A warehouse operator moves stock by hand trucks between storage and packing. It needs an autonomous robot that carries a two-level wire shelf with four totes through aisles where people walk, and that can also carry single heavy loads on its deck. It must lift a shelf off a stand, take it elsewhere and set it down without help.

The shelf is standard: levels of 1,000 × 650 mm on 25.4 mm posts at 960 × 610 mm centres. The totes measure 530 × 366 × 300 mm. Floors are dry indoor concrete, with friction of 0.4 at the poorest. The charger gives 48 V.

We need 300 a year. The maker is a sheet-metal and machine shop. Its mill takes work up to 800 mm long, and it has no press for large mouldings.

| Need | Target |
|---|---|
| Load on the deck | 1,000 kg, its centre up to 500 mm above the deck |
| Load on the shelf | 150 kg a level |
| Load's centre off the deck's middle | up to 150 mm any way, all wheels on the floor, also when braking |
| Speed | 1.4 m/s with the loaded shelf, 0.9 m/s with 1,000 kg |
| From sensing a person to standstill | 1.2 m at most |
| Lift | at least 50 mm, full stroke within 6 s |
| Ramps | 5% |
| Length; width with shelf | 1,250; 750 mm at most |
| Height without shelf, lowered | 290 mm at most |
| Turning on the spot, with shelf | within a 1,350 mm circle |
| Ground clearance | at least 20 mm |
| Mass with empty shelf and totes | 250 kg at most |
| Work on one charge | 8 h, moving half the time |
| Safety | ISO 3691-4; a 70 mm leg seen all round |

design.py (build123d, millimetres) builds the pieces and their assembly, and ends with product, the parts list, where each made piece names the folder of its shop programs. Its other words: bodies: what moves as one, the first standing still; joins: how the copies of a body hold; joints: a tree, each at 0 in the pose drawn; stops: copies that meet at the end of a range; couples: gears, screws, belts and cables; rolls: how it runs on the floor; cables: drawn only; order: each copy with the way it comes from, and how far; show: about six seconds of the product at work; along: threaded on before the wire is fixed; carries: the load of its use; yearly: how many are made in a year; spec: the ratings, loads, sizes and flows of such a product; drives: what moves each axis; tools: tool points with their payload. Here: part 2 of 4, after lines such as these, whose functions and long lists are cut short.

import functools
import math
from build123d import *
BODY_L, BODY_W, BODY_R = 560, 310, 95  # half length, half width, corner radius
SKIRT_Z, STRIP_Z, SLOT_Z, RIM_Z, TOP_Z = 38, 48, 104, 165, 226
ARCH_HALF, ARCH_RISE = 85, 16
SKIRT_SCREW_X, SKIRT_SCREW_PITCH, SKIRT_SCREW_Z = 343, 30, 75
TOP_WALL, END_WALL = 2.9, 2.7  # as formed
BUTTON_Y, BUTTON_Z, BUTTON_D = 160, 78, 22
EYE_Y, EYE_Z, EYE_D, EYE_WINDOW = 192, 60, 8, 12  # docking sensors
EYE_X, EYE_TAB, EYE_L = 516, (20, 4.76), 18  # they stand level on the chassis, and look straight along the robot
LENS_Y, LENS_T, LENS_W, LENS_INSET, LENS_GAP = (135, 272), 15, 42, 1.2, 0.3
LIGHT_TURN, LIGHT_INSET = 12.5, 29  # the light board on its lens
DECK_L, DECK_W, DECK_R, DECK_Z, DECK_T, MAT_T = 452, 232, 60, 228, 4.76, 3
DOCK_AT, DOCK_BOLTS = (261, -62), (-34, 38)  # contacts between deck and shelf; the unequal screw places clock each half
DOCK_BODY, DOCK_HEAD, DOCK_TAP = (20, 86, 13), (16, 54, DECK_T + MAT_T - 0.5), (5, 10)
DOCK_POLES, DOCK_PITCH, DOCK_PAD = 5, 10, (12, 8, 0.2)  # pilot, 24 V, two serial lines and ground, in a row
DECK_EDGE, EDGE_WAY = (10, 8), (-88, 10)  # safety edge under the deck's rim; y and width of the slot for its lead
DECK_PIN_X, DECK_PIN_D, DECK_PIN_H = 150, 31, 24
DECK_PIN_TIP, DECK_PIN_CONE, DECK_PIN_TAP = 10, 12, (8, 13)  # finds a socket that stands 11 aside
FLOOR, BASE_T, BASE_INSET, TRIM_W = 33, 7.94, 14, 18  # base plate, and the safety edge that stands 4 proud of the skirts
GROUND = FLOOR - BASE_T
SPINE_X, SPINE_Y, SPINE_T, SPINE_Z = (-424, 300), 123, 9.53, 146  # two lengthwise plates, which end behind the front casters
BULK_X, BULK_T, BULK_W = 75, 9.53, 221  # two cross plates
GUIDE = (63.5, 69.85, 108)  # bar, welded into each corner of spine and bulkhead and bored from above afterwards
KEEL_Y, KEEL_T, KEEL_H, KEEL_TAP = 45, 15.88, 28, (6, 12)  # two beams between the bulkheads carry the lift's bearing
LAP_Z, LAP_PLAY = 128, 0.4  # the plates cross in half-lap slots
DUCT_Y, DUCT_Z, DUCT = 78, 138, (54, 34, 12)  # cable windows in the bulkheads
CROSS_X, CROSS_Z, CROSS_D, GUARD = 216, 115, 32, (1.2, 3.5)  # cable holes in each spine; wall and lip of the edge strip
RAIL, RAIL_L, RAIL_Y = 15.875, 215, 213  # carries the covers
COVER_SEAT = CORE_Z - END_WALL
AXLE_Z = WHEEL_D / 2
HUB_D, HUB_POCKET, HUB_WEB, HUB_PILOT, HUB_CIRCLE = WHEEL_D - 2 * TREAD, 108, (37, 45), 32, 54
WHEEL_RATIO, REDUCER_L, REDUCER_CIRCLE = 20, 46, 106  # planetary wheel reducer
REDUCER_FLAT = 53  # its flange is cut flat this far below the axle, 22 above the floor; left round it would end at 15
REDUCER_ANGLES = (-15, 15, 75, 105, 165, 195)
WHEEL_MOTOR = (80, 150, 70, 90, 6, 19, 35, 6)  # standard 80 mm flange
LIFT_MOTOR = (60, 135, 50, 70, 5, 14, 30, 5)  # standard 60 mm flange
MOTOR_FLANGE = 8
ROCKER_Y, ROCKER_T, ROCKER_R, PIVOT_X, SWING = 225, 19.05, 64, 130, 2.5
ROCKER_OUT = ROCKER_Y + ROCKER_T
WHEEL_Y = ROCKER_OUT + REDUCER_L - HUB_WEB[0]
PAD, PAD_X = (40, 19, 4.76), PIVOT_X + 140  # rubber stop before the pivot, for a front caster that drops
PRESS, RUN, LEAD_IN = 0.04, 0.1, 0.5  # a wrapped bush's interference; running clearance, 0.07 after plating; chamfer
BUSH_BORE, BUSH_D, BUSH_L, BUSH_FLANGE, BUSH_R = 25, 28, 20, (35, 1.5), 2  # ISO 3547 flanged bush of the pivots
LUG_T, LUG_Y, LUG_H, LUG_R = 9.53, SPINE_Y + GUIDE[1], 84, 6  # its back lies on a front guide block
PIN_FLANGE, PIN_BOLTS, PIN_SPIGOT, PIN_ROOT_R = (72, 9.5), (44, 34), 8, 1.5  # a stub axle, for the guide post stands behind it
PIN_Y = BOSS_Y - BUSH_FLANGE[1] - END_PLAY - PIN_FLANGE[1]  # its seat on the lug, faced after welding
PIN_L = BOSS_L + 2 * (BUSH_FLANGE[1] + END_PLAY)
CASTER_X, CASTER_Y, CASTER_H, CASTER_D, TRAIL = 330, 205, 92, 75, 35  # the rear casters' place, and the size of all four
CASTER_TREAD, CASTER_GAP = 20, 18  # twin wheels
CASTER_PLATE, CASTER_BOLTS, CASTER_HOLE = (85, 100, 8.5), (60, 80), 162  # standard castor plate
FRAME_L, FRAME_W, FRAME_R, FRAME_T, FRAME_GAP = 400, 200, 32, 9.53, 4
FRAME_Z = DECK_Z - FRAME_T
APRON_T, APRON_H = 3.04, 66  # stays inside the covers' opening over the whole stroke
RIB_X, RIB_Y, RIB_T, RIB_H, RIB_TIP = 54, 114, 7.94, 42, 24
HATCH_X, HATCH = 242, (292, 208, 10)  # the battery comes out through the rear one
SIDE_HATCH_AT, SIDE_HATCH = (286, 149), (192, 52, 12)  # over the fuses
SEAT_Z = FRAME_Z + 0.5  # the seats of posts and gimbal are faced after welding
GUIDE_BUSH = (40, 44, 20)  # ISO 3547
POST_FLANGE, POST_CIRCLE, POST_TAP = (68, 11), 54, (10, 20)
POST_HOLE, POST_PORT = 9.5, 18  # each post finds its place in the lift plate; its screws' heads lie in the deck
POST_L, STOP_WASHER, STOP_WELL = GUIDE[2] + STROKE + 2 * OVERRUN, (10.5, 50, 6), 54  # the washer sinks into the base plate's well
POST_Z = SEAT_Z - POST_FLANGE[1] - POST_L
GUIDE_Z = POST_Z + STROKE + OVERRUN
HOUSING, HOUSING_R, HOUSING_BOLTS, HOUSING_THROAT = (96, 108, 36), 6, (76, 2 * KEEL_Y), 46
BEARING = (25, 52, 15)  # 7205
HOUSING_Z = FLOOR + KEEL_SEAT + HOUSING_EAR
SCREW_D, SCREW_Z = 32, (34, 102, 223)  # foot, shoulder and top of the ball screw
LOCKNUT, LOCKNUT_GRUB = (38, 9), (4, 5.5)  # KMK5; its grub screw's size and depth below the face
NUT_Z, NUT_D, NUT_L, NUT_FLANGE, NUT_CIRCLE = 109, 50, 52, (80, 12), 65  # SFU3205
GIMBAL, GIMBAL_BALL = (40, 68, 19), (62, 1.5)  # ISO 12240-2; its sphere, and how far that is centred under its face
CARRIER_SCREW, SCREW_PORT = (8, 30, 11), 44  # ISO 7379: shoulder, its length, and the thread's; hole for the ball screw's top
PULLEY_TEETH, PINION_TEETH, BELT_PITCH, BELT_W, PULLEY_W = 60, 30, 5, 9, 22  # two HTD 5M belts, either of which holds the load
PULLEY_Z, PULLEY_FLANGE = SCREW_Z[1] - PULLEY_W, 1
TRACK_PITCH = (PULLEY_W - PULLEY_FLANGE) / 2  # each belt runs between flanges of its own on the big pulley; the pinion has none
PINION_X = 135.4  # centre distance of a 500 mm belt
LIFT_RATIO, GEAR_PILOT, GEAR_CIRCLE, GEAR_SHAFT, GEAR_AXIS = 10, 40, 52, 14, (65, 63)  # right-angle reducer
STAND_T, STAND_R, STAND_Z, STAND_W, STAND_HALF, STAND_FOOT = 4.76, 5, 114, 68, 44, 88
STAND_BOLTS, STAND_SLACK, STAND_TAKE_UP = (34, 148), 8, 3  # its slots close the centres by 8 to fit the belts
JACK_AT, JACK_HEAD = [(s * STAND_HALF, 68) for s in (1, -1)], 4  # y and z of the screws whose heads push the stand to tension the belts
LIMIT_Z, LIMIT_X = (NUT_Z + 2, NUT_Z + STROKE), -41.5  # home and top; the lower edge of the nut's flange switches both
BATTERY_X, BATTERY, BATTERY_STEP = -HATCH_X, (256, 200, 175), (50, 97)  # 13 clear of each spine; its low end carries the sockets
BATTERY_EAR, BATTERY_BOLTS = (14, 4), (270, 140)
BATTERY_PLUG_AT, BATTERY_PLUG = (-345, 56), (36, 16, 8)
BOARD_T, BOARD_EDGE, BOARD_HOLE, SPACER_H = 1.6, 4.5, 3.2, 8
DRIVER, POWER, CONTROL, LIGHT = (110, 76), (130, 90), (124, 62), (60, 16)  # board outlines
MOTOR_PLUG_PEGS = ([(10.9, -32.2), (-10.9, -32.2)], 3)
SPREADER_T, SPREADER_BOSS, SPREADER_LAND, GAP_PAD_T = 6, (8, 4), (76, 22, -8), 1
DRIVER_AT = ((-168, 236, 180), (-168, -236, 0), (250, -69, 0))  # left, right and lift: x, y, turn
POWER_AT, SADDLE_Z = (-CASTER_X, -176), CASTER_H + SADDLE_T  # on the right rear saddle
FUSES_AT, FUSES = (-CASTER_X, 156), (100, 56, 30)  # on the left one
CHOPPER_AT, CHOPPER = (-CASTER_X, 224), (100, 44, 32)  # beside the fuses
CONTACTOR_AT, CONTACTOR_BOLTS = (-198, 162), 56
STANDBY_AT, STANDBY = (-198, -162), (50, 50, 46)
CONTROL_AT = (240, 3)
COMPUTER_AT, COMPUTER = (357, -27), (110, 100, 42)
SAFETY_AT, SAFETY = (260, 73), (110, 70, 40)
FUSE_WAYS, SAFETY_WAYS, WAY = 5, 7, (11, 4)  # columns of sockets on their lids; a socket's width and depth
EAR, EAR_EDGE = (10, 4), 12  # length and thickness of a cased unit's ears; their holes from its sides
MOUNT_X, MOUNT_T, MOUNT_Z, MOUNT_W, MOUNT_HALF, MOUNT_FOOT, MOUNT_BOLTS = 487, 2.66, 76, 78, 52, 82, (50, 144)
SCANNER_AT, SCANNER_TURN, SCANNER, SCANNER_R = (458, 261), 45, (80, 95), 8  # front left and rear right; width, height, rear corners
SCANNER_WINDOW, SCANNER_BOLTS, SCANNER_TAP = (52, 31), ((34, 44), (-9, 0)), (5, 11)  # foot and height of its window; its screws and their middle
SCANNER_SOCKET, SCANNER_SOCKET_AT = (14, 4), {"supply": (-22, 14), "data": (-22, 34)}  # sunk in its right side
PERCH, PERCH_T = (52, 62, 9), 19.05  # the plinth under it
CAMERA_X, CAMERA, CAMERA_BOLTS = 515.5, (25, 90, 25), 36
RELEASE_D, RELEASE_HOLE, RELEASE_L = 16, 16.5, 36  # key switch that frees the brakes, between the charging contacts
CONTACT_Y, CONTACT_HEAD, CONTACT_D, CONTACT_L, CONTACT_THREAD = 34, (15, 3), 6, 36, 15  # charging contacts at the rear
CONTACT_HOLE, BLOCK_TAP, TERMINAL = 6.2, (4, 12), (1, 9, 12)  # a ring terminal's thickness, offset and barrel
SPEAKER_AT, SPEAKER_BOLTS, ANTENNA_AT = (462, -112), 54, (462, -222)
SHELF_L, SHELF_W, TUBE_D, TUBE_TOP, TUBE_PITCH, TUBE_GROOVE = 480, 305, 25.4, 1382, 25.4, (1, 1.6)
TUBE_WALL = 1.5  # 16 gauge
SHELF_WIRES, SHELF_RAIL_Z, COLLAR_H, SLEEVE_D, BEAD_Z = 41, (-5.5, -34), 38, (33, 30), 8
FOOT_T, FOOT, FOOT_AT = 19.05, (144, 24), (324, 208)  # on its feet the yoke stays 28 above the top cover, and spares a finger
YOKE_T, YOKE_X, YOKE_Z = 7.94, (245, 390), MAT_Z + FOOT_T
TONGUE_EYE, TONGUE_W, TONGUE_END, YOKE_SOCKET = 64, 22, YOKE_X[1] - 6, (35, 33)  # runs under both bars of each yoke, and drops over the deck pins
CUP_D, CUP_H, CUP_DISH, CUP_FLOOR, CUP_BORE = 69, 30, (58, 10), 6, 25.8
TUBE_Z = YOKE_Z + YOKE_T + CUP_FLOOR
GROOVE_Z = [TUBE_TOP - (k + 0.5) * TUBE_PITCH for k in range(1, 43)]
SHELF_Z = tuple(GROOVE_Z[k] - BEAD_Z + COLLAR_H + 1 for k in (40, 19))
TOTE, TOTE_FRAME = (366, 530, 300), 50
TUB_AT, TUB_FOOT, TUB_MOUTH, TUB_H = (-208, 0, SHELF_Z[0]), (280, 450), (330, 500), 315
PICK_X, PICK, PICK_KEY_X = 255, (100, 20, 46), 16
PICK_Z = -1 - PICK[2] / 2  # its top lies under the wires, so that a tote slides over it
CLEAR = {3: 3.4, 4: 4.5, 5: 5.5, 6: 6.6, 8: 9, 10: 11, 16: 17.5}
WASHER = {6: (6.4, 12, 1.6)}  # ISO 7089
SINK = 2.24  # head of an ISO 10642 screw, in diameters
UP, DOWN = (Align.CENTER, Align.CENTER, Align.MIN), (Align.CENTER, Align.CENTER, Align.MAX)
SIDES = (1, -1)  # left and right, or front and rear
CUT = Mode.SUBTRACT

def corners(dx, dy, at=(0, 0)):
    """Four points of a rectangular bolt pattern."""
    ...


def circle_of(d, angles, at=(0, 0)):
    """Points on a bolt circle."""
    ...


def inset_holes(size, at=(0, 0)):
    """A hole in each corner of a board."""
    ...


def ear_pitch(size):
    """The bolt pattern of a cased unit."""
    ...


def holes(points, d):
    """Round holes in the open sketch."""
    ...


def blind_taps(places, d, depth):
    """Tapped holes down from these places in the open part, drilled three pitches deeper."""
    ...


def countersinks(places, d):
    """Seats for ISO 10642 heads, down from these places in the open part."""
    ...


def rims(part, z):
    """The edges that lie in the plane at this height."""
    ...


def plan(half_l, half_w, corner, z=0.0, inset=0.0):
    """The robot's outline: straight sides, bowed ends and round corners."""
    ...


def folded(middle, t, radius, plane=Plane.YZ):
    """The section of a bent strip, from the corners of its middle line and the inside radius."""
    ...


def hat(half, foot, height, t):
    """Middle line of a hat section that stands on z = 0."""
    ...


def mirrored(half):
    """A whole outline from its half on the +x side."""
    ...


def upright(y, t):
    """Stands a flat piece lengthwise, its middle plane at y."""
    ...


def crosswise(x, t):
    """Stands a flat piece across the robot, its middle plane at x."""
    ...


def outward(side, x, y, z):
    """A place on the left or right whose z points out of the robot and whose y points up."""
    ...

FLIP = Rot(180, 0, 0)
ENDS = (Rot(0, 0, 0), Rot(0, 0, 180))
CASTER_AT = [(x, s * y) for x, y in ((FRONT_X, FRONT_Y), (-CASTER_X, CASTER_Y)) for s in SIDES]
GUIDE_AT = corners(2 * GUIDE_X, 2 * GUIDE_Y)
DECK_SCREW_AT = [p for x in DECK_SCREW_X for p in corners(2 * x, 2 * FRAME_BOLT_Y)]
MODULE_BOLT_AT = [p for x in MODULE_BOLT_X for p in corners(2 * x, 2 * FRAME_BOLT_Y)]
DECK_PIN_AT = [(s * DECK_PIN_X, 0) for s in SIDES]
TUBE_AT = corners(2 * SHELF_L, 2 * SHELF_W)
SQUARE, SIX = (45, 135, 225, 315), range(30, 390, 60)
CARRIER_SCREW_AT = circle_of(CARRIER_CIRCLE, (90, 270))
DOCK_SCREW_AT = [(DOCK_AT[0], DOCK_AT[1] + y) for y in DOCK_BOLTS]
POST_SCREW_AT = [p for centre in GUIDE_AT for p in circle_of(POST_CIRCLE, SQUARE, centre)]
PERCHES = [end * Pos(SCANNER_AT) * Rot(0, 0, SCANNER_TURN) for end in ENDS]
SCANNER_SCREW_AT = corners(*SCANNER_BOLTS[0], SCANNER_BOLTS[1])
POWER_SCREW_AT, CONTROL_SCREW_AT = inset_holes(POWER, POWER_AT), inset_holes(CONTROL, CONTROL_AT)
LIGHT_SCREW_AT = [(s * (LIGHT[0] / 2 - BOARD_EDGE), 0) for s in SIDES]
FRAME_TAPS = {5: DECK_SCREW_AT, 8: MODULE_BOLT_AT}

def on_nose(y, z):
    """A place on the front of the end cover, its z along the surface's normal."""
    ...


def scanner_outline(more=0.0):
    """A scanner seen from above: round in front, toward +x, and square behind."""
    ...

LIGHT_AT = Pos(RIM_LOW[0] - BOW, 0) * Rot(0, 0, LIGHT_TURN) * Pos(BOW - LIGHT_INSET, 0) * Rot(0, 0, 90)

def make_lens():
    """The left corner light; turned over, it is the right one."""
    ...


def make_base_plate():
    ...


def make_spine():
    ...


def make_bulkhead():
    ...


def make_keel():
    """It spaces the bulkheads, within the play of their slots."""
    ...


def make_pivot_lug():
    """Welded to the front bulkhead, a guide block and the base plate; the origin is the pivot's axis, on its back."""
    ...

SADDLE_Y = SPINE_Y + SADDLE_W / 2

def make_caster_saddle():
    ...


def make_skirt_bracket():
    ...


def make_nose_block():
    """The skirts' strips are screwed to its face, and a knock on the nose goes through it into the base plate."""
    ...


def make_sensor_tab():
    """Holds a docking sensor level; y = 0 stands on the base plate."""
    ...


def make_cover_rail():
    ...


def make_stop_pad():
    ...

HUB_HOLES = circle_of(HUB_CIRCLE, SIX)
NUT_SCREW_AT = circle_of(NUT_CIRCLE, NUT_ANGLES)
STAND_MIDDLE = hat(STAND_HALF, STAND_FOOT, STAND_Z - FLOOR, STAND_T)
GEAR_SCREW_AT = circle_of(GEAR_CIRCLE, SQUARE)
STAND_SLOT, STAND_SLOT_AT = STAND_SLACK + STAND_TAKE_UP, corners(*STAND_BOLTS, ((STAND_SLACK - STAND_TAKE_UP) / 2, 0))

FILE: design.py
def make_motor_stand():
    with BuildPart() as stand:
        extrude(folded(STAND_MIDDLE, STAND_T, STAND_R), STAND_W / 2, both=True)
        with BuildSketch():
            Circle(GEAR_PILOT / 2 + 0.15)
            with Locations(*GEAR_SCREW_AT):
                Circle(CLEAR[5] / 2)
            with Locations(*STAND_SLOT_AT):
                SlotCenterToCenter(STAND_SLOT, CLEAR[6])  # for the belts' tension
        extrude(amount=STAND_Z, mode=CUT)
    return stand.part


def make_guide_block():
    """Its top face is the lift's lower stop, and its underside the upper one."""
    with BuildPart() as block:
        Box(*GUIDE)
        Hole(GUIDE_BUSH[1] / 2)
        chamfer(block.edges().filter_by(GeomType.CIRCLE), LEAD_IN)
    return block.part


def make_guide_post():
    """Four screws draw its flange against a faced seat of the lift plate; its foot carries the stop washer."""
    with BuildPart() as post:
        Cylinder((GUIDE_BUSH[0] - RUN) / 2, POST_L, align=UP)
        chamfer(rims(post, 0), 1)
        with Locations((0, 0, POST_L)):
            Cylinder(POST_FLANGE[0] / 2, POST_FLANGE[1], align=UP)
            with Locations(*circle_of(POST_CIRCLE, SQUARE)):
                Cylinder(4, POST_FLANGE[1], align=UP, mode=CUT)
        blind_taps([FLIP], *POST_TAP)
    return post.part


FRAME_SEATS = [(p, POST_FLANGE[0] + 3) for p in GUIDE_AT] + [((0, 0), GIMBAL[1] + 3)]


def make_lift_plate():
    with BuildPart() as plate:
        with BuildSketch():
            RectangleRounded(2 * FRAME_L, 2 * FRAME_W, FRAME_R)
            with Locations(*[(s * HATCH_X, 0) for s in SIDES]):
                RectangleRounded(*HATCH, mode=CUT)
            with Locations(*corners(2 * SIDE_HATCH_AT[0], 2 * SIDE_HATCH_AT[1])):
                RectangleRounded(*SIDE_HATCH, mode=CUT)
            with Locations((FRAME_L, EDGE_WAY[0])):
                Rectangle(60, EDGE_WAY[1], mode=CUT)
            holes([(0, 0)], SCREW_PORT)
            holes(CARRIER_SCREW_AT, CARRIER_SCREW[0] + 1)
            holes(POST_SCREW_AT, POST_HOLE)
            for d, points in FRAME_TAPS.items():
                holes(points, d)
        extrude(amount=FRAME_T)
        for centre, d in FRAME_SEATS:
            with Locations(centre):
                Cylinder(d / 2, SEAT_Z - FRAME_Z, align=UP, mode=CUT)
    return plate.part


APRON_MIDDLE = mirrored([(FRAME_L - APRON_T / 2, 0), (FRAME_L - APRON_T / 2, APRON_T / 2 - FRAME_W)])


def make_frame_apron():
    with BuildPart() as apron:
        extrude(folded(APRON_MIDDLE, APRON_T, FRAME_R - APRON_T, Plane.XY), APRON_H, dir=(0, 0, 1))
    return apron.part


def rib(half, tip, slot_x, slot_y):
    """A rib that hangs from y = 0, with half-lap slots for the two that cross it."""
    with BuildPart() as plate:
        with BuildSketch():
            Polygon(*mirrored([(half / 2, -RIB_H), (half, -tip), (half, 0)]), align=None)
            with Locations(*[(s * slot_x, slot_y) for s in SIDES]):
                Rectangle(RIB_T + LAP_PLAY, RIB_H, mode=CUT)
        extrude(amount=RIB_T)
    return plate.part


def make_long_rib():
    return rib(FRAME_L - APRON_T, RIB_TIP, RIB_X, 0)


def make_cross_rib():
    return rib(FRAME_W - APRON_T, RIB_TIP + 12, RIB_Y, -RIB_H)


def make_deck():
    with BuildPart() as deck:
        with BuildSketch():
            add(plan(DECK_L, DECK_W, DECK_R))
            holes(DECK_SCREW_AT + DOCK_SCREW_AT, CLEAR[5])
            holes(MODULE_BOLT_AT + DECK_PIN_AT, CLEAR[8])
            holes(POST_SCREW_AT + CARRIER_SCREW_AT, POST_PORT)
            with Locations(DOCK_AT):
                RectangleRounded(DOCK_HEAD[0] + 0.6, DOCK_HEAD[1] + 0.6, 2, mode=CUT)
        extrude(amount=DECK_T)
        countersinks([(*p, DECK_T) for p in DECK_SCREW_AT + DOCK_SCREW_AT], 5)
    return deck.part


def make_deck_mat():
    with BuildPart() as mat:
        with BuildSketch():
            add(plan(DECK_L, DECK_W, DECK_R, inset=2))
            holes(DECK_SCREW_AT, 13)
            holes(MODULE_BOLT_AT, CLEAR[10])
            holes(DECK_PIN_AT, DECK_PIN_D + 1)
            holes(CARRIER_SCREW_AT, POST_PORT)
            with Locations((DOCK_AT[0], DOCK_AT[1] + sum(DOCK_BOLTS) / 2)):
                RectangleRounded(*DOCK_BODY[:2], 4, mode=CUT)
        extrude(amount=MAT_T)
    return mat.part


def make_deck_pin():
    with BuildPart() as pin:
        Cylinder(DECK_PIN_D / 2, DECK_PIN_H - DECK_PIN_CONE, align=UP)
        with Locations((0, 0, DECK_PIN_H)):
            Cone(DECK_PIN_D / 2, DECK_PIN_TIP / 2, DECK_PIN_CONE, align=DOWN)
        blind_taps([FLIP], *DECK_PIN_TAP)
    return pin.part


# ================================================================ electrics
def board(size, screws, pegs=None):
    with BuildPart() as laminate:
        with BuildSketch():
            Rectangle(*size)
            holes(screws, BOARD_HOLE)
            if pegs:
                holes(*pegs)
        extrude(amount=BOARD_T)
    return laminate.part


def make_driver_board():
    return board(DRIVER, inset_holes(DRIVER), MOTOR_PLUG_PEGS)


def make_power_board():
    return board(POWER, inset_holes(POWER))


def make_control_board():
    return board(CONTROL, inset_holes(CONTROL))


def make_light_board():
    return board(LIGHT, LIGHT_SCREW_AT)


SPREADER_H = SPREADER_T + SPREADER_BOSS[1]


def make_heat_spreader():
    """Four bosses carry a driver board; the land lies under its transistors."""
    with BuildPart() as spreader:
        Box(*DRIVER, SPREADER_T, align=UP)
        with Locations(*inset_holes(DRIVER)):
            Cylinder(SPREADER_BOSS[0] / 2, SPREADER_H, align=UP)
            Hole(CLEAR[3] / 2)
        with Locations((0, SPREADER_LAND[2])):
            Box(*SPREADER_LAND[:2], SPREADER_H - GAP_PAD_T, align=UP)
    return spreader.part


MOUNT_MIDDLE = hat(MOUNT_HALF, MOUNT_FOOT, MOUNT_Z - FLOOR, MOUNT_T)
CAMERA_SCREW_AT = circle_of(CAMERA_BOLTS, (90, 270), (CAMERA_X - MOUNT_X, 0))


def make_sensor_mount():
    with BuildPart() as mount:
        extrude(folded(MOUNT_MIDDLE, MOUNT_T, MOUNT_T), MOUNT_W / 2, both=True)
        with BuildSketch():
            with Locations(*CAMERA_SCREW_AT):
                Circle(CLEAR[4] / 2)
            with Locations(*corners(*MOUNT_BOLTS)):
                Circle(CLEAR[5] / 2)
        extrude(amount=MOUNT_Z, mode=CUT)
    return mount.part


def make_scanner_bracket():
    """A plinth; four screws draw the scanner down on it from under the base plate, which takes its heat."""
    with BuildPart() as bracket:
        with BuildSketch():
            with Locations(SCANNER_BOLTS[1]):
                RectangleRounded(*PERCH)
            holes(SCANNER_SCREW_AT, CLEAR[SCANNER_TAP[0]])
        extrude(amount=PERCH_T)
    return bracket.part


def make_charging_block():
    with BuildPart() as block:
        Box(*CAMERA, align=UP)
        with Locations(*[(0, s * CONTACT_Y, CAMERA[2] / 2) for s in SIDES]):
            Cylinder(CONTACT_HOLE / 2, CAMERA[0], rotation=(0, 90, 0), mode=CUT)
        with Locations((0, 0, CAMERA[2] / 2)):
            Cylinder(RELEASE_HOLE / 2, CAMERA[0], rotation=(0, 90, 0), mode=CUT)
        blind_taps([Pos(p) * FLIP for p in circle_of(CAMERA_BOLTS, (90, 270))], *BLOCK_TAP)
    return block.part


def make_charging_contact():
    with BuildPart() as contact:
        Cylinder(CONTACT_HEAD[0] / 2, CONTACT_HEAD[1], align=UP)
        Cylinder(CONTACT_D / 2, CONTACT_L, align=DOWN)
        chamfer(rims(contact, -CONTACT_L), 0.7)
    return contact.part

# ================================================================ shelf carrier
def make_shelf_yoke():
    """Its feet rest on the deck's mat. The robot lifts the shelf off a stand by its yokes, and sets it down again on its cups."""
    rear, front = YOKE_X
    splay = 52  # the arms point out from the deck's corners at 15 degrees less than this from the x axis
    outer, inner = circle_of(CUP_D, (splay + 75, splay - 105), (SHELF_L, SHELF_W))
    tip = circle_of(CUP_D, (splay - 15,), (SHELF_L, SHELF_W))[0]
    with BuildPart() as yoke:
        with BuildSketch() as profile:
            with BuildLine():
                FilletPolyline((rear, 0), (rear, DECK_W + 14), (340, DECK_W + 14), outer, radius=24)
                ThreePointArc(outer, tip, inner)
                FilletPolyline(inner, (front, 190), (front, 0), radius=40)
                mirror(about=Plane.XZ)
            make_face()
            with Locations(((rear + front) / 2 + 4, 0)):
                RectangleRounded(front - rear - 56, 312, 14, mode=CUT)
            holes(DOCK_SCREW_AT, CLEAR[DOCK_TAP[0]])
            holes([p for p in TUBE_AT if p[0] > 0], CLEAR[10])
        extrude(amount=YOKE_T)
    return yoke.part


def make_yoke_foot():
    with BuildPart() as foot:
        with BuildSketch():
            RectangleRounded(*FOOT, 6)
        extrude(amount=FOOT_T)
    return foot.part


def make_yoke_tongue():
    """Ties the two yokes into one frame, so that neither tips over its feet under the load of its posts."""
    with BuildPart() as tongue:
        with BuildSketch() as profile:
            Rectangle(2 * TONGUE_END, TONGUE_W)
            with Locations(*DECK_PIN_AT):
                RectangleRounded(TONGUE_EYE, TONGUE_EYE, 12)
            fillet([v for v in profile.vertices() if abs(v.Y) < TONGUE_W / 2 + 1], 6)
            with Locations(*DECK_PIN_AT):
                SlotOverall(*YOKE_SOCKET, mode=CUT)
        extrude(amount=FOOT_T)
    return tongue.part


def make_post_cup():
    with BuildPart() as cup:
        Cylinder(CUP_D / 2, CUP_H, align=UP)
        with Locations((0, 0, CUP_H)):
            Cylinder(CUP_DISH[0] / 2, CUP_DISH[1], align=DOWN, mode=CUT)
            chamfer(rims(cup, CUP_H), 1)
            CounterBoreHole(CLEAR[10] / 2, CUP_BORE / 2, CUP_H - CUP_FLOOR)  # takes a 25.4 shelf post
        chamfer(min(rims(cup, CUP_H - CUP_DISH[1]), key=lambda e: e.radius), 1)
    return cup.part


# ================================================================ bought parts
def socket(z, across, depth):
    """A hexagon socket down from z in the open part."""
    with BuildSketch(Plane.XY.offset(z)) as key:
        RegularPolygon(across / 2, 6, major_radius=False)
    extrude(key.sketch, -depth, mode=CUT)


@functools.cache
def make_cap_screw(d, length):
    head, key = {3: (5.5, 2.5), 4: (7, 3), 5: (8.5, 4), 6: (10, 5), 8: (13, 6), 10: (16, 8)}[d]
    with BuildPart() as screw:
        Cylinder(head / 2, d, align=UP)
        Cylinder(d / 2, length, align=DOWN)
        socket(d, key, 0.55 * d)
    return screw.part


@functools.cache
def make_button_screw(d, length):
    head, key = {3: (5.7, 2), 5: (9.5, 3), 6: (10.5, 4), 8: (14, 5), 10: (17.5, 6)}[d]
    with BuildPart() as screw:
        Cylinder(head / 2, 0.55 * d, align=UP)
        fillet(rims(screw, 0.55 * d), 0.42 * d)
        Cylinder(d / 2, length, align=DOWN)
        socket(0.55 * d, key, 0.35 * d)
    return screw.part


@functools.cache
def make_sunk_screw(d, length):
    with BuildPart() as screw:
        Cone(d / 2, SINK * d / 2, (SINK - 1) * d / 2, align=DOWN)
        Cylinder(d / 2, length, align=DOWN)
        socket(0, {5: 3, 6: 4}[d], 0.38 * d)
    return screw.part


def make_shoulder_screw(d, shoulder, shoulder_l, thread_l):
    """z = 0 is the shoulder's foot."""
    with BuildPart() as screw:
        Cylinder(d / 2, thread_l, align=DOWN)
        Cylinder(shoulder / 2, shoulder_l, align=UP)
        with Locations((0, 0, shoulder_l)):
            Cylinder(6.5, 5.5, align=UP)
        socket(shoulder_l + 5.5, 4, 3.3)
    return screw.part


def make_hex_screw(d, length, across, head):
    with BuildPart() as screw:
        with BuildSketch():
            RegularPolygon(across / 2, 6, major_radius=False)
        extrude(amount=head)
        Cylinder(d / 2, length, align=DOWN)
    return screw.part


def make_bush(bore, outside, length, flange=None):
    """A wrapped steel bush with a PTFE lining, which runs dry; z = 0 is the mouth of its seat."""
    with BuildPart() as bush:
        Cylinder((outside + PRESS) / 2, length, align=DOWN)
        chamfer(rims(bush, -length), LEAD_IN)
        if flange:
            Cylinder(flange[0] / 2, flange[1], align=UP)
        Hole(bore / 2)
        if flange:
            fillet(min(rims(bush, flange[1]), key=lambda e: e.radius), BUSH_R)  # where the flange is turned out; it clears the pin's root
    return bush.part


@functools.cache
def make_nut(d, across, height, collar=0.0):
    with BuildPart() as nut:
        with BuildSketch():
            RegularPolygon(across / 2, 6, major_radius=False)
            Circle(d / 2, mode=CUT)
        extrude(amount=height)
        if collar:
            with Locations((0, 0, height)):
                Cone(0.47 * across, 0.4 * across, collar, align=UP)  # holds the nylon ring
            Hole(d / 2)
    return nut.part


@functools.cache
def make_ring(bore, outside, height):
    with BuildPart() as ring:
        Cylinder(outside / 2, height, align=UP)
        Hole(bore / 2)
    return ring.part


@functools.cache
def make_spacer(d, across, height):
    """Hexagon spacer with a stud below and a thread above."""
    with BuildPart() as spacer:
        with BuildSketch():
            RegularPolygon(across / 2, 6, major_radius=False)
        extrude(amount=height)
        Cylinder(d / 2, 6, align=DOWN)
        with Locations((0, 0, height)):
            Cylinder(d / 2, 2 * d + 0.5, align=DOWN, mode=CUT)
    return spacer.part


def key_on(shaft, width, z, length, mode=Mode.ADD):
    """A parallel key on a shaft of the open part, or its keyway in a hub."""
    with Locations((shaft / 2, 0, z)):
        Box(width * 0.8, width, length, align=UP, mode=mode)


SOCKET, SOCKET_AT = (16, 14, 22), (10, -50)


def make_motor(square, length, pilot, bolts, screw, shaft, shaft_l, key):
    """Servo motor's case with stator, brake and encoder; its flange face is z = 0."""
    with BuildPart() as motor:
        with BuildSketch():
            RectangleRounded(square, square, 4)
            holes(circle_of(bolts, SQUARE), CLEAR[screw])
        extrude(amount=-MOTOR_FLANGE)
        with BuildSketch(Plane.XY.offset(-MOTOR_FLANGE)):
            Rectangle(square, square)
            Rectangle(bolts - 2 * screw - 1, bolts - 2 * screw - 1, rotation=45, mode=Mode.INTERSECT)
        extrude(amount=MOTOR_FLANGE + 22 - length)
        Cylinder(3 * square / 8, length, align=DOWN)  # encoder cap
        Cylinder(pilot / 2 - 0.01, 3, align=UP)
        with Locations(*[(s * SOCKET_AT[0], square / 2 + SOCKET[1] / 2 - 1, SOCKET_AT[1]) for s in SIDES]):
            Box(*SOCKET)  # keyed sockets: power with brake, and encoder
        with Locations((0, 0, -14)):
            Cylinder(square / 4 + 0.5, length / 2 + 2, align=DOWN, mode=CUT)
        Cylinder(shaft / 2 + 0.1, 2 * length - 30, mode=CUT)
    return motor.part


def make_rotor(square, length, pilot, bolts, screw, shaft, shaft_l, key):
    with BuildPart() as rotor:
        with Locations((0, 0, shaft_l)):
            Cylinder(shaft / 2, shaft_l + length - 16, align=DOWN)
        with Locations((0, 0, -15)):
            Cylinder(square / 4, length / 2, align=DOWN)
        key_on(shaft, key, 9, shaft_l - 10)
    return rotor.part


def make_reducer():
    """Wheel reducer's case; z = 0 lies on the rocker."""
    with BuildPart() as case:
        with BuildSketch():
            Circle(REDUCER_CIRCLE / 2 + 7)
            with Locations((0, -REDUCER_FLAT)):
                Rectangle(2 * REDUCER_CIRCLE, REDUCER_CIRCLE, align=(Align.CENTER, Align.MAX), mode=CUT)
            holes(circle_of(REDUCER_CIRCLE, REDUCER_ANGLES), 6)
        extrude(amount=8)
        Cylinder(48, REDUCER_L - 5, align=UP)
        Cylinder(WHEEL_MOTOR[2] / 2 - 0.01, 5, align=DOWN)
        Hole(17.1)
        with Locations((0, 0, 26)):
            Cylinder(36.1, REDUCER_L, align=UP, mode=CUT)
            Cylinder(21.1, 6.2, align=DOWN, mode=CUT)
    return case.part


def make_reducer_input():
    with BuildPart() as sun:
        with Locations((0, 0, -12)):
            Cylinder(17, 37.8, align=UP)
            Cylinder(WHEEL_MOTOR[5] / 2, 30, align=UP, mode=CUT)
        with Locations((0, 0, 20)):
            Cylinder(21, 5.8, align=UP)
        key_on(WHEEL_MOTOR[5], WHEEL_MOTOR[7], -12, 30, CUT)
    return sun.part


def make_reducer_output():
    with BuildPart() as flange:
        with Locations((0, 0, REDUCER_L)):
            Cylinder(36, REDUCER_L - 26.1, align=DOWN)
            Cylinder(HUB_PILOT / 2 - 0.01, 5, align=UP)
        with Locations(*[(*p, REDUCER_L) for p in HUB_HOLES]):
            Cylinder(4, 16, align=DOWN, mode=CUT)
    return flange.part


def make_caster_plate():
    with BuildPart() as plate:
        with BuildSketch(Plane.XY.offset(CASTER_H)):
            RectangleRounded(*CASTER_PLATE[:2], 8)
            holes(corners(*CASTER_BOLTS), CLEAR[8])
        extrude(amount=-CASTER_PLATE[2])
        with Locations((0, 0, CASTER_H)):
            Cylinder(24, CASTER_PLATE[2] + 4, align=DOWN)
    return plate.part


def make_caster_fork():
    crown = CASTER_H - CASTER_PLATE[2] - 0.1
    with BuildPart() as fork:
        with BuildSketch(Plane.XZ):
            Polygon((-32, crown - 5), (-TRAIL - 13, CASTER_D / 2), (-TRAIL + 12, CASTER_D / 2 - 5), (28, crown - 5), align=None)
            with Locations((-TRAIL, CASTER_D / 2)):
                Circle(14)
                Circle(6.05, mode=CUT)
        extrude(amount=CASTER_GAP / 2 - 0.2, both=True)
        with Locations((0, 0, crown)):
            Cylinder(34, 7, align=DOWN)
            Cylinder(24.1, 4, align=DOWN, mode=CUT)
    return fork.part


def make_caster_wheel():
    half = CASTER_GAP / 2 + CASTER_TREAD
    with BuildPart() as pair:
        with Locations(*[(0, 0, s * (half - CASTER_TREAD / 2)) for s in SIDES]):
            Cylinder(CASTER_D / 2, CASTER_TREAD)
        fillet(pair.edges().filter_by(GeomType.CIRCLE), 3)
        with Locations(*[(0, 0, s * half) for s in SIDES]):
            Cylinder(26, 6, mode=CUT)
        Cylinder(6, 2 * half - 2)
    return pair.part


def make_ball_screw():
    foot, shoulder, top = SCREW_Z
    with BuildPart() as screw:
        with Locations((0, 0, shoulder)):
            Cylinder(SCREW_D / 2, top - shoulder, align=UP)
            Cylinder(BEARING[0] / 2, shoulder - foot, align=DOWN)
        chamfer(rims(screw, foot) + rims(screw, top), 1)
        key_on(BEARING[0], 8, PULLEY_Z, PULLEY_W - 1)
    return screw.part


def make_ball_nut():
    with BuildPart() as nut:
        with BuildSketch():
            Circle(NUT_FLANGE[0] / 2)
            Rectangle(NUT_FLANGE[0] + 2, 62, mode=Mode.INTERSECT)
            holes(NUT_SCREW_AT, CLEAR[8])
        extrude(amount=NUT_FLANGE[1])
        Cylinder(NUT_D / 2, NUT_L, align=UP)
        Hole(SCREW_D / 2 + 0.05)
    return nut.part


def make_gimbal_inner_ring():
    with BuildPart() as ring:
        Cylinder(GIMBAL[1] / 2, GIMBAL[2] - 1, align=UP)
        with Locations((0, 0, -GIMBAL_BALL[1])):
            Sphere(GIMBAL_BALL[0] / 2, mode=Mode.INTERSECT)
        Hole(GIMBAL[0] / 2)
    return ring.part


def make_gimbal_outer_ring():
    with BuildPart() as ring:
        with Locations((0, 0, GIMBAL[2])):
            Cylinder(GIMBAL[1] / 2, GIMBAL[2] - 1, align=DOWN)
        with Locations((0, 0, -GIMBAL_BALL[1])):
            Sphere(GIMBAL_BALL[0] / 2, mode=CUT)
    return ring.part


def make_locknut():
    with BuildPart() as nut:
        Cone(LOCKNUT[0] / 2, 16, 2, align=DOWN)
        with Locations((0, 0, -2)):
            Cylinder(LOCKNUT[0] / 2, LOCKNUT[1] - 2, align=DOWN)
        Hole(BEARING[0] / 2)
        with PolarLocations(LOCKNUT[0] / 2, 4, 45):
            Box(4, 5, 3 * LOCKNUT[1], mode=CUT)
        with Locations((0, LOCKNUT[0] / 2, -LOCKNUT_GRUB[1])):
            Cylinder(LOCKNUT_GRUB[0] / 2, 4, rotation=(90, 0, 0), mode=CUT)
    return nut.part


def tip_radius(teeth):
    return teeth * BELT_PITCH / (2 * math.pi) - 0.57


def make_pulley(teeth, bore, key, hub=0.0):
    radius = tip_radius(teeth)
    with BuildPart() as pulley:
        with BuildSketch():
            Circle(radius)
            with PolarLocations(radius - 0.6, teeth):
                Circle(1.55, mode=CUT)
        extrude(amount=PULLEY_W)
        if hub:
            with Locations(*[(0, 0, n * TRACK_PITCH) for n in range(3)]):
                Cylinder(radius + 2.5, PULLEY_FLANGE, align=UP)
            Cylinder(16.5, hub, align=DOWN)  # bears on the upper inner ring
        Hole(bore / 2)
        key_on(bore, key, -hub, PULLEY_W + hub, CUT)
    return pulley.part


def belt_loop(more):
    big, small = tip_radius(PULLEY_TEETH) + more, tip_radius(PINION_TEETH) + more
    angle = math.degrees(math.acos((big - small) / PINION_X))
    a, b = circle_of(2 * big, (angle, -angle))
    c, d = circle_of(2 * small, (-angle, angle), (PINION_X, 0))
    with BuildSketch() as loop:
        with BuildLine():
            ThreePointArc(a, (-big, 0), b)
            Line(b, c)
            ThreePointArc(c, (PINION_X + small, 0), d)
            Line(d, a)
        make_face()
    return loop.sketch


def make_belt():
    with BuildPart() as belt:
        extrude(belt_loop(1.5), BELT_W)
        extrude(belt_loop(0.02), BELT_W, mode=CUT)
    return belt.part


GEAR_INPUT = Pos(GEAR_AXIS[0], 0, GEAR_AXIS[1]) * Location(Plane((0, 0, 0), x_dir=(0, 0, -1), z_dir=(-1, 0, 0)))


def make_lift_gearbox():
    """Right-angle reducer's case; z = 0 lies on the stand, and the motor bolts on at +x."""
    square, _, pilot, bolts, screw, *_ = LIFT_MOTOR
    with BuildPart() as case:
        Cylinder(square / 2, GEAR_AXIS[1], align=UP)
        Cylinder(GEAR_PILOT / 2, 3, align=DOWN)
        with Locations(((GEAR_AXIS[0] - square / 2) / 2, 0, GEAR_AXIS[1])):
            Box(GEAR_AXIS[0] + square / 2, square + 2, square)
        with Locations((0, 0, GEAR_AXIS[1] + 10)):
            Cylinder(8.6, 2 * GEAR_AXIS[1], align=DOWN, mode=CUT)
        with Locations(*GEAR_SCREW_AT):
            Cylinder(2.5, 12, align=UP, mode=CUT)
        with Locations(GEAR_INPUT):
            Cylinder(pilot / 2, 4, align=UP, mode=CUT)
            Cylinder(13.1, GEAR_AXIS[0] - 7, align=UP, mode=CUT)
            with Locations((0, 0, 40)):
                Cylinder(17.1, 8.4, mode=CUT)
            with Locations(*circle_of(bolts, SQUARE)):
                Cylinder(screw / 2, 12, align=UP, mode=CUT)
    return case.part


def make_gearbox_input():
    with BuildPart() as shaft:
        with Locations((0, 0, 5)):
            Cylinder(13, GEAR_AXIS[0] - 14, align=UP)
            Cylinder(LIFT_MOTOR[5] / 2, 27, align=UP, mode=CUT)
        with Locations((0, 0, 40)):
            Cylinder(17, 8)
        key_on(LIFT_MOTOR[5], LIFT_MOTOR[7], 5, 27, CUT)
    return shaft.part


def make_gearbox_output():
    reach = STAND_Z - PULLEY_Z
    with BuildPart() as shaft:
        with Locations((0, 0, PULLEY_W - reach)):
            Cylinder(8.5, GEAR_AXIS[1] + reach - PULLEY_W + 9.9, align=UP)
            Cylinder(GEAR_SHAFT / 2, PULLEY_W, align=DOWN)
        key_on(GEAR_SHAFT, 5, 1 - reach, PULLEY_W - 2)
        with Locations((0, 0, -reach)):
            Cylinder(2.5, 13, align=UP, mode=CUT)  # for the screw that keeps the pinion on
    return shaft.part


LIMIT_L = 50


def make_limit_switch():
    with BuildPart() as switch:
        Cylinder(4, LIMIT_L, align=UP)
    return switch.part


def make_battery():
    length, width, height = BATTERY
    with BuildPart() as battery:
        with BuildSketch():
            RectangleRounded(length, width, 8)
        extrude(amount=height)
        with BuildSketch():
            RectangleRounded(length + 2 * BATTERY_EAR[0], BATTERY_BOLTS[1] + 24, 4)
            holes(corners(*BATTERY_BOLTS), CLEAR[6])
        extrude(amount=BATTERY_EAR[1])
        with Locations((-length / 2, 0, BATTERY_STEP[1])):
            Box(2 * BATTERY_STEP[0], width, height, align=UP, mode=CUT)
        with Locations(*[(BATTERY_PLUG_AT[0] - BATTERY_X, s * BATTERY_PLUG_AT[1], BATTERY_STEP[1]) for s in SIDES]):
            Box(*BATTERY_PLUG, align=UP)  # keyed sockets: power on the left, CAN and switch on the right
        with Locations((0, 0, height - 8)):
            Box(70, 110, 50, mode=CUT)
            Cylinder(7, 112, rotation=(90, 0, 0))  # sunk handle
    return battery.part


def make_edge_guard(width, height, radius, plate):
    """A length of U-section strip, laid round a cable window."""
    wall, lip = GUARD
    with BuildPart() as guard:
        with BuildSketch():
            RectangleRounded(width + 2 * lip, height + 2 * lip, radius + lip)
            RectangleRounded(width - 2 * wall, height - 2 * wall, radius - wall, mode=CUT)
        extrude(amount=plate / 2 + wall, both=True)
        with BuildSketch():
            Rectangle(2 * width, 2 * height)
            RectangleRounded(width, height, radius, mode=CUT)
        extrude(amount=plate / 2, both=True, mode=CUT)
    return guard.part


def make_grommet():
    wall, lip = GUARD
    with BuildPart() as grommet:
        Cylinder(CROSS_D / 2 + lip, SPINE_T + 2 * wall)
        Cylinder(CROSS_D, SPINE_T, mode=CUT)
        Cylinder(CROSS_D / 2, SPINE_T)
        Hole(CROSS_D / 2 - wall)
    return grommet.part


def make_terminal():
    thickness, offset, barrel = TERMINAL
    with BuildPart() as terminal:
        with BuildSketch():
            Circle(6)
            with Locations((offset / 2, 0)):
                SlotCenterToCenter(offset, 5)
            Circle(3.2, mode=CUT)
        extrude(amount=thickness)
        with Locations((offset, 0)):
            Cylinder(2.5, barrel, align=UP)
    return terminal.part


PORT_PITCH, PORT_DEPTH, PORT_DROP = 12, 4, 13


def case_on_ears(size):
    """A case with an ear at each end, in the open part."""
    with BuildSketch() as body:
        RectangleRounded(*size[:2], 4)
    with BuildSketch() as ears:
        RectangleRounded(size[0] + 2 * EAR[0], size[1] - EAR_EDGE, 3)
        holes(corners(*ear_pitch(size)), CLEAR[4])
    extrude(body.sketch, size[2])
    extrude(ears.sketch, EAR[1])


def make_computer():
    """Its sockets face +x."""
    length, width, height = COMPUTER
    with BuildPart() as case:
        case_on_ears(COMPUTER)
        with Locations((length / 2, 0, height - PORT_DROP)):
            with GridLocations(1, PORT_PITCH, 1, 7):
                Box(2 * PORT_DEPTH, 8, 14, mode=CUT)
        with Locations((-8, 0, height)):
            with GridLocations(1, 8, 1, width // 8 - 2):
                Box(length - 30, 4, 10, mode=CUT)  # cooling ribs
    return case.part


def way_at(size, columns, column, row):
    """A socket on a lid: columns count from the rear, and the row is 1 on the left, -1 on the right, or 0."""
    return (column + 0.5 - columns / 2) * (size[0] - 8) / columns, row * size[1] / 4, size[2] - WAY[1]


def make_case(size, columns=1, rows=(0,)):
    """A cased unit with keyed sockets in its lid."""
    with BuildPart() as case:
        case_on_ears(size)
        with Locations(*[way_at(size, columns, column, row) for column in range(columns) for row in rows]):
            Box(WAY[0], WAY[0], WAY[1], align=UP, mode=CUT)
    return case.part


def make_gap_pad():
    with BuildPart() as pad:
        Box(*SPREADER_LAND[:2], GAP_PAD_T, align=UP)
    return pad.part


def make_contactor():
    with BuildPart() as contactor:
        with BuildSketch():
            SlotOverall(CONTACTOR_BOLTS + 14, 20)
            holes(circle_of(CONTACTOR_BOLTS, (0, 180)), CLEAR[4])
        extrude(amount=EAR[1])
        Cylinder(20, 36, align=UP)
        with Locations((0, 10), (0, -10)):
            Cylinder(3, 44, align=UP)
    return contactor.part


def make_scanner():
    width, height = SCANNER
    foot, window = SCANNER_WINDOW
    with BuildPart() as scanner:
        extrude(scanner_outline(), foot)
        fillet(rims(scanner, foot), 3)
        with Locations((0, 0, foot)):
            Cone(width / 2 - 11, width / 2 - 4, window, align=UP)  # window
        with Locations((0, 0, height)):
            Cylinder(width / 2 - 3, height - foot - window, align=DOWN)
        fillet(rims(scanner, height), 4)
        with Locations(*[(x, -width / 2, z) for x, z in SCANNER_SOCKET_AT.values()]):
            Cylinder(SCANNER_SOCKET[0] / 2, 2 * SCANNER_SOCKET[1], rotation=(90, 0, 0), mode=CUT)
        with Locations(*SCANNER_SCREW_AT):
            Cylinder(SCANNER_TAP[0] / 2, SCANNER_TAP[1], align=UP, mode=CUT)
    return scanner.part


def make_camera():
    with BuildPart() as camera:
        with BuildSketch(Plane.YZ):
            with Locations((0, CAMERA[2] / 2)):
                RectangleRounded(*CAMERA[1:], 9)
        extrude(amount=CAMERA[0] / 2, both=True)
        with Locations(*[(CAMERA[0] / 2, y, CAMERA[2] / 2) for y in (-30, -14, 8, 30)]):
            Cylinder(5, 3, rotation=(0, 90, 0), mode=CUT)
        with Locations(*circle_of(CAMERA_BOLTS, (90, 270))):
            Cylinder(2, 11, align=UP, mode=CUT)
    return camera.part


def make_panel_part(d, bezel, head, depth):
    """A button or sensor for a round panel hole; z = 0 lies on the panel."""
    with BuildPart() as part:
        Cylinder(d / 2, depth, align=DOWN)
        Cylinder(bezel / 2, 2, align=UP)
        Cylinder(head[0] / 2, head[1], align=UP)
        fillet(rims(part, head[1]), head[1] / 4)
    return part.part


def make_stop_button():
    with BuildPart() as button:
        Cylinder(BUTTON_D / 2, 32, align=DOWN)
        Cylinder(15, 2, align=UP)
        Cylinder(9, 8, align=UP)
        with Locations((0, 0, 7)):
            Cylinder(15, 7, align=UP)
        fillet(rims(button, 14), 4)
    return button.part


def make_speaker():
    with BuildPart() as speaker:
        with BuildSketch():
            SlotOverall(SPEAKER_BOLTS + 12, 14)
            holes(circle_of(SPEAKER_BOLTS, (0, 180)), CLEAR[4])
        extrude(amount=EAR[1])
        Cylinder(21, 24, align=UP)
        with Locations((0, 0, 24)):
            Cone(5, 18, 6, align=DOWN, mode=CUT)
    return speaker.part


def make_antenna():
    with BuildPart() as antenna:
        Cone(13, 8, 45, align=UP)
        fillet(rims(antenna, 45), 5)
        Cylinder(3, 6, align=DOWN)
    return antenna.part


def make_edge_trim():
    with BuildPart() as trim:
        extrude(plan(BODY_L, BODY_W, BODY_R, inset=BASE_INSET - TRIM_W), BASE_T - 0.3)
        extrude(plan(BODY_L, BODY_W, BODY_R, inset=BASE_INSET), BASE_T, mode=CUT)
        split(bisect_by=Plane.YZ.offset(ARCH_HALF))
    return trim.part


def make_deck_edge():
    with BuildPart() as edge:
        extrude(plan(DECK_L, DECK_W, DECK_R), -DECK_EDGE[1])
        extrude(plan(DECK_L, DECK_W, DECK_R, inset=DECK_EDGE[0]), -DECK_EDGE[1], mode=CUT)
    return edge.part


def make_shelf_post():
    length = TUBE_TOP - TUBE_Z
    with BuildPart() as post:
        Cylinder(TUBE_D / 2, length, align=UP)
        fillet(rims(post, length), 3)
        with Locations((0, 0, 30)):
            Cylinder(TUBE_D / 2 - TUBE_WALL, length - 36, align=UP, mode=CUT)
        Cylinder(5, 31, align=UP, mode=CUT)  # threaded foot insert
        with BuildSketch(Plane.XZ):
            with Locations(*[(TUBE_D / 2, z - TUBE_Z) for z in GROOVE_Z]):
                Rectangle(*TUBE_GROOVE)
        revolve(axis=Axis.Z, mode=CUT)
    return post.part


def make_sleeve():
    """Half a sleeve; its bead lies in a groove of the post, and the shelf's collar wedges it there."""
    with BuildPart() as sleeve:
        Cone(SLEEVE_D[0] / 2, SLEEVE_D[1] / 2, COLLAR_H, align=UP)
        Hole(TUBE_D / 2)
        with BuildSketch(Plane.XZ):
            with Locations((TUBE_D / 2, BEAD_Z)):
                Rectangle(*TUBE_GROOVE)
        revolve(axis=Axis.Z)
        split(bisect_by=Plane.XZ.offset(0.3))
    return sleeve.part


def wire(a, b, d):
    way = Vector(b) - Vector(a)
    return Solid.make_cylinder(d / 2, way.length, Plane(a, z_dir=way))


def make_wire_shelf():
    """z = 0 is the top of its wires."""
    high, low = SHELF_RAIL_Z
    wires = [wire((x, -SHELF_W - 2, -1.5), (x, SHELF_W + 2, -1.5), 3) for x in (22 * (k - SHELF_WIRES // 2) for k in range(SHELF_WIRES))]
    wires += [wire((-SHELF_L, y, high), (SHELF_L, y, high), 5.6) for y in (-SHELF_W / 2, 0, SHELF_W / 2)]
    ring = [Vector(*TUBE_AT[k]) for k in (0, 1, 3, 2)]
    for a, b in zip(ring, ring[1:] + ring[:1]):
        way, run = (b - a).normalized(), (b - a).length
        wires += [wire(a + Vector(0, 0, z), b + Vector(0, 0, z), 6.4) for z in SHELF_RAIL_Z]
        count = 2 * round(run / 90)
        step = (run - 56) / count
        for k in range(count):  # the zigzag between the two rails
            start, end = (high, low) if k % 2 else (low, high)
            wires.append(wire(a + way * (30 + k * step) + Vector(0, 0, start), a + way * (26 + (k + 1) * step) + Vector(0, 0, end), 3.6))
    with BuildPart() as shelf:
        with Locations(*[(*p, -1) for p in TUBE_AT]):
            Cylinder(SLEEVE_D[0] / 2 + 2, COLLAR_H, align=DOWN)
        add(wires)
        with Locations(*[(*p, -1) for p in TUBE_AT]):
            Cone(SLEEVE_D[0] / 2, SLEEVE_D[1] / 2, COLLAR_H, align=DOWN, mode=CUT)
    return shelf.part


def make_tote():
    width, length, height = TOTE
    wall = height - TOTE_FRAME
    with BuildPart() as tote:
        with BuildSketch():
            RectangleRounded(width - 6, length - 6, 10)
        extrude(amount=wall)
        with Locations((0, 0, 4)):
            Box(width - 26, length - 26, wall, align=UP, mode=CUT)
        for x, w in ((0, 210), (-124, 20), (124, 20), (-152, 18), (152, 18)):  # ribbed end flaps
            with Locations(*[(x, s * (length / 2 - 3), 22) for s in SIDES]):
                Box(w, 14, wall - 30, align=UP, mode=CUT)
        with Locations(*[(s * (width / 2 - 3), 0, 20) for s in SIDES]):  # the sides fold along their middle
            with GridLocations(1, 96, 1, 5):
                Box(6, 90, wall / 2 - 24, align=UP, mode=CUT)
        with Locations(*[(s * (width / 2 - 3), 0, wall / 2 + 4) for s in SIDES]):
            Box(6, 474, wall / 2 - 12, align=UP, mode=CUT)
        with Locations(*[(0, s * (length / 2 - 8), wall) for s in SIDES]):
            Box(116, 10, 19, align=UP)  # hand holds
    return tote.part


def make_tote_lid():
    width, length, _ = TOTE
    with BuildPart() as lid:
        with BuildSketch():
            RectangleRounded(width, length, 12)
        extrude(amount=TOTE_FRAME)
        Box(width - 26, length - 26, TOTE_FRAME - 10, align=UP, mode=CUT)
        with Locations(*[(0, s * length / 2, 0) for s in SIDES]):
            Box(120, 30, 20, align=UP, mode=CUT)
        with Locations((0, 0, TOTE_FRAME)):
            Box(width - 30, length - 30, 4, align=DOWN, mode=CUT)
            Box(3, length - 30, 7, align=DOWN, mode=CUT)  # the two leaves meet here
            with Locations(*[(0, s * length / 2) for s in SIDES]):
                Box(200, 32, 8, align=DOWN, mode=CUT)
            with GridLocations(width - 40, 96, 2, 5):
                Box(12, 40, 6, align=DOWN, mode=CUT)  # hinges
        with Locations(*[(*p, TOTE_FRAME / 2) for p in corners(width, length - 50)]):
            with GridLocations(1, 14, 1, 2):
                Box(12, 9, TOTE_FRAME - 16, mode=CUT)  # ribbed corners
        with Locations(*[(*p, TOTE_FRAME) for p in corners(width - 90, length - 14)]):
            Box(44, 8, 6, align=UP)  # stacking lugs
        with Locations(*[(0, s * (length / 2 - 85), TOTE_FRAME - 7) for s in SIDES]):
            Box(24, 46, 6, align=UP)  # sliding latches
    return lid.part


def tub_section(z, more):
    with BuildSketch(Plane.XY.offset(z)) as section:
        RectangleRounded(*(a + (b - a) * z / TUB_H + 2 * more for a, b in zip(TUB_FOOT, TUB_MOUTH)), 24 + more)
    return section.sketch


def make_tub():
    with BuildPart() as tub:
        loft([tub_section(z, 0) for z in (0, TUB_H)])
        extrude(tub_section(TUB_H, 16), -8)
        extrude(tub_section(TUB_H - 40, 14), -6)
        extrude(tub_section(TUB_H - 4, 6), -38)
        with Locations(*[(s * TUB_MOUTH[0] / 2, 0, TUB_H - 8) for s in SIDES]), GridLocations(1, 88, 1, 6):
            Box(26, 4, 34, align=DOWN)  # ribs between the two rims
        with Locations(*[(0, s * TUB_MOUTH[1] / 2, TUB_H - 8) for s in SIDES]), GridLocations(90, 1, 4, 1):
            Box(4, 26, 34, align=DOWN)
        loft([tub_section(z, -3) for z in (3, TUB_H + 1)], mode=CUT)
    return tub.part


def make_pick_light():
    """Clips on a shelf's two rails, which run along x through y = 0."""
    with BuildPart() as light:
        with BuildSketch(Plane.XZ.offset(2)):
            with Locations((0, PICK_Z)):
                RectangleRounded(PICK[0], PICK[2], 6)
        extrude(amount=PICK[1])
        with Locations(*[(0, -3, SHELF_RAIL_Z[1])]):
            Box(PICK[0] - 20, 8, 10)
        with Locations(*[(0, 0, z) for z in SHELF_RAIL_Z]):
            Cylinder(3.2, 2 * PICK[0], rotation=(0, 90, 0), mode=CUT)
        with Locations((0, 0, SHELF_RAIL_Z[1] + 2)):
            Box(2 * PICK[0], 5, 10, align=UP, mode=CUT)
        with Locations((0, 0, -1.5)):
            Box(2 * PICK[0], 6, 6, mode=CUT)
    return light.part


def make_pick_key():
    with BuildPart() as key:
        Cylinder(16, 5, align=UP)
        fillet(rims(key, 5), 3)
    return key.part


def make_code_reader():
    """Hangs on a shelf's lower rail, which runs along y through the origin."""
    with BuildPart() as reader:
        with Locations((4, 0, -14)):
            Box(30, 28, 22)
        fillet(reader.edges(), 3)
        with Locations((0, 0, -2)):
            Box(10, 20, 6)
        Cylinder(3.2, 40, rotation=(90, 0, 0), mode=CUT)
        with Locations((19, 0, -14)):
            Cylinder(6, 4, rotation=(0, 90, 0), mode=CUT)
    return reader.part


def dock_body():
    """The body of either half of the contact, down from z = 0 in the open part."""
    with Locations((0, sum(DOCK_BOLTS) / 2)):
        Box(*DOCK_BODY, align=DOWN)
    with Locations(*[(0, y) for y in DOCK_BOLTS]):
        Cylinder(DOCK_TAP[0] / 2, DOCK_TAP[1], align=DOWN, mode=CUT)


def make_deck_contact():
    """Five pads on a head that stands in the deck's window; z = 0 lies under the deck."""
    with BuildPart() as contact:
        dock_body()
        with BuildSketch():
            RectangleRounded(*DOCK_HEAD[:2], 2)
        extrude(amount=DOCK_HEAD[2] - DOCK_PAD[2])
        with Locations((0, 0, DOCK_HEAD[2])), GridLocations(1, DOCK_PITCH, 1, DOCK_POLES):
            Box(*DOCK_PAD, align=DOWN)
    return contact.part


def make_shelf_contact():
    """Five sprung pins, drawn as the pads press them in; z = 0 lies under the yoke."""
    with BuildPart() as contact:
        dock_body()
        with GridLocations(1, DOCK_PITCH, 1, DOCK_POLES):
            Cylinder(1.25, YOKE_Z - DECK_Z - DOCK_HEAD[2], align=DOWN)
    return contact.part


def make_cable_tie():
    with BuildPart() as tie:
        with BuildSketch():
            Circle(TUBE_D / 2 + 1.5)
            with Locations((0, TUBE_D / 2 + 3)):
                Circle(4.5)
                Circle(3, mode=CUT)
            Circle(TUBE_D / 2, mode=CUT)
        extrude(amount=8)
    return tie.part


# ================================================================ assembly
AXLES = [outward(s, 0, ROCKER_OUT, AXLE_Z) for s in SIDES]
MOTORS = [outward(s, 0, ROCKER_Y, AXLE_Z) for s in SIDES]
WHEELS = [outward(s, 0, WHEEL_Y, AXLE_Z) for s in SIDES]
GEARBOX = Pos(PINION_X, 0, STAND_Z)
DRIVERS = [Pos(x, y, FLOOR) * Rot(0, 0, turn) for x, y, turn in DRIVER_AT]
POWER_BOARD, CONTROL_BOARD = Pos(*POWER_AT, SADDLE_Z + SPACER_H), Pos(*CONTROL_AT, FLOOR + SPACER_H)

COMPUTER_PLACE, SAFETY_PLACE = Pos(*COMPUTER_AT, FLOOR) * Rot(0, 0, 90), Pos(*SAFETY_AT, FLOOR)
FUSE_PLACE, CHOPPER_PLACE, STANDBY_PLACE = Pos(*FUSES_AT, SADDLE_Z), Pos(*CHOPPER_AT, SADDLE_Z), Pos(*STANDBY_AT, FLOOR)
MOUNTS = [end * Pos(MOUNT_X, 0, MOUNT_Z) for end in ENDS]
SCANNERS = [perch * Pos(0, 0, FLOOR + PERCH_T) for perch in PERCHES]
EYES = [end * Pos(EYE_X, s * EYE_Y, EYE_Z) * Rot(0, 90, 0) for s in SIDES for end in ENDS]
LENSES = [Pos(0, 0, RIM_Z), Pos(0, 0, RIM_Z + LENS_T) * FLIP]
LIGHTS = [Pos(LIGHT_AT.position.X, s * LIGHT_AT.position.Y, RIM_Z + LENS_T) * Rot(0, 0, 90 + s * LIGHT_TURN) for s in SIDES]
DOCK_FACE = ENDS[1] * Pos(CAMERA_X + CAMERA[0] / 2, 0, MOUNT_Z + CAMERA[2] / 2) * Rot(0, 90, 0)
CONTACTS = [DOCK_FACE * Pos(0, s * CONTACT_Y) for s in SIDES]
PICKS = [Pos(s * PICK_X, -SHELF_W, z) for z in SHELF_Z for s in SIDES]
NOSE_NUT = Pos(0, 0, -END_WALL - 0.15) * FLIP
CONTACT_NUT = (6, 10, 5.2)
TERMINALS = [place * Pos(0, 0, -CAMERA[0] - CONTACT_NUT[2]) * Rot(0, 180, 0) for place in CONTACTS]


def at(points, z=0.0, place=Location(), turn=Location()):
    """Places at these points and this height, in the frame of place."""
    return [place * Pos(*p, z) * turn for p in points]


def each(frames, points, z=0.0, turn=Location()):
    """The same pattern of places in several frames."""
    return [place for frame in frames for place in at(points, z, frame, turn)]


def fit(part, places):
    return [place * part for place in places]


def noses(y, z):
    return [end * on_nose(y, z) for end in ENDS]


if __name__ == "__main__":
    stops, buttons = noses(BUTTON_Y, BUTTON_Z), noses(-BUTTON_Y, BUTTON_Z)
    gimbal = Pos(0, 0, SEAT_Z - GIMBAL[2])
    lens = make_lens()
    guide_top = GUIDE_Z + GUIDE[2]
    bearings = at([(0, 0)], HOUSING_Z - 2 * BEARING[2]) + at([(0, 0)], HOUSING_Z - BEARING[2])
    button = make_panel_part(BUTTON_D, 32, (24, 4), 28)
    pivots = [outward(s, PIVOT_X, PIN_Y, AXLE_Z) for s in SIDES]
    pivot_ends = each(pivots, [(0, 0)], PIN_FLANGE[1] + PIN_L)
    caster_seats = each(at(CASTER_AT), corners(*CASTER_BOLTS), CASTER_H - CASTER_PLATE[2], FLIP)
    slot_seats = at(corners(*HOUSING_BOLTS), HOUSING_Z) + at(corners(*STAND_BOLTS, (PINION_X, 0)), FLOOR + STAND_T)
    slot_screws = each(slot_seats, [(0, 0)], WASHER[6][2])
    spacers = at(POWER_SCREW_AT, SADDLE_Z) + at(CONTROL_SCREW_AT, FLOOR) + each(LIGHTS, LIGHT_SCREW_AT)
    jacks = [crosswise(BULK_X + BULK_T, 0) * Pos(p) for p in JACK_AT]
    post_feet = at(GUIDE_AT, POST_Z, turn=FLIP)
    limits = [Pos(LIMIT_X, 0, z) * Rot(0, -90, 0) for z in LIMIT_Z]
    sleeves = [place * half for z in SHELF_Z for place in at(TUBE_AT, z - 1 - COLLAR_H) for half in ENDS]
    assembly = Compound(children=[
        Pos(0, 0, GROUND) * make_base_plate(),  # Base plate-1
        *fit(make_spine(), [upright(s * (SPINE_Y - SPINE_T / 2), SPINE_T) for s in SIDES]),  # Spine
        *fit(make_bulkhead(), [crosswise(s * (BULK_X + BULK_T / 2), BULK_T) for s in SIDES]),  # Bulkhead
        *fit(make_keel(), [Pos(0, 0, FLOOR) * upright(s * KEEL_Y, KEEL_T) for s in SIDES]),  # Keel
        *fit(make_pivot_lug(), [outward(s, PIVOT_X, LUG_Y, AXLE_Z) for s in SIDES]),  # Pivot lug
        *fit(make_caster_saddle(), [Pos(-CASTER_X, s * SADDLE_Y, FLOOR) * Rot(0, 0, s * 90) for s in SIDES]),  # Caster saddle
        *fit(make_skirt_bracket(), each(ENDS, [(s * SKIRT_SCREW_X, 0) for s in SIDES], FLOOR)),  # Skirt bracket
        *fit(make_nose_block(), each(ENDS, [(0, 0)], FLOOR)),  # Nose block
        *fit(make_sensor_tab(), [end * Pos(0, s * EYE_Y, FLOOR) * crosswise(EYE_X - EYE_TAB[1] / 2, EYE_TAB[1]) for s in SIDES for end in ENDS]),  # Sensor tab
        *fit(make_cover_rail(), at([(0, s * RAIL_Y) for s in SIDES], COVER_SEAT - RAIL / 2)),  # Cover rail
        *fit(make_edge_trim(), each(ENDS, [(0, 0)], GROUND)),  # Edge trim
        *fit(make_edge_guard(*DUCT, BULK_T), [crosswise(i * (BULK_X + BULK_T / 2), 0) * Pos(s * DUCT_Y, DUCT_Z) for i in SIDES for s in SIDES]),  # Edge guard
        *fit(make_grommet(), [outward(s, i * CROSS_X, SPINE_Y - SPINE_T / 2, CROSS_Z) for s in SIDES for i in SIDES]),  # Grommet
        *fit(make_stop_pad(), at([(PAD_X, s * (ROCKER_Y + ROCKER_T / 2)) for s in SIDES], FLOOR)),  # Stop pad
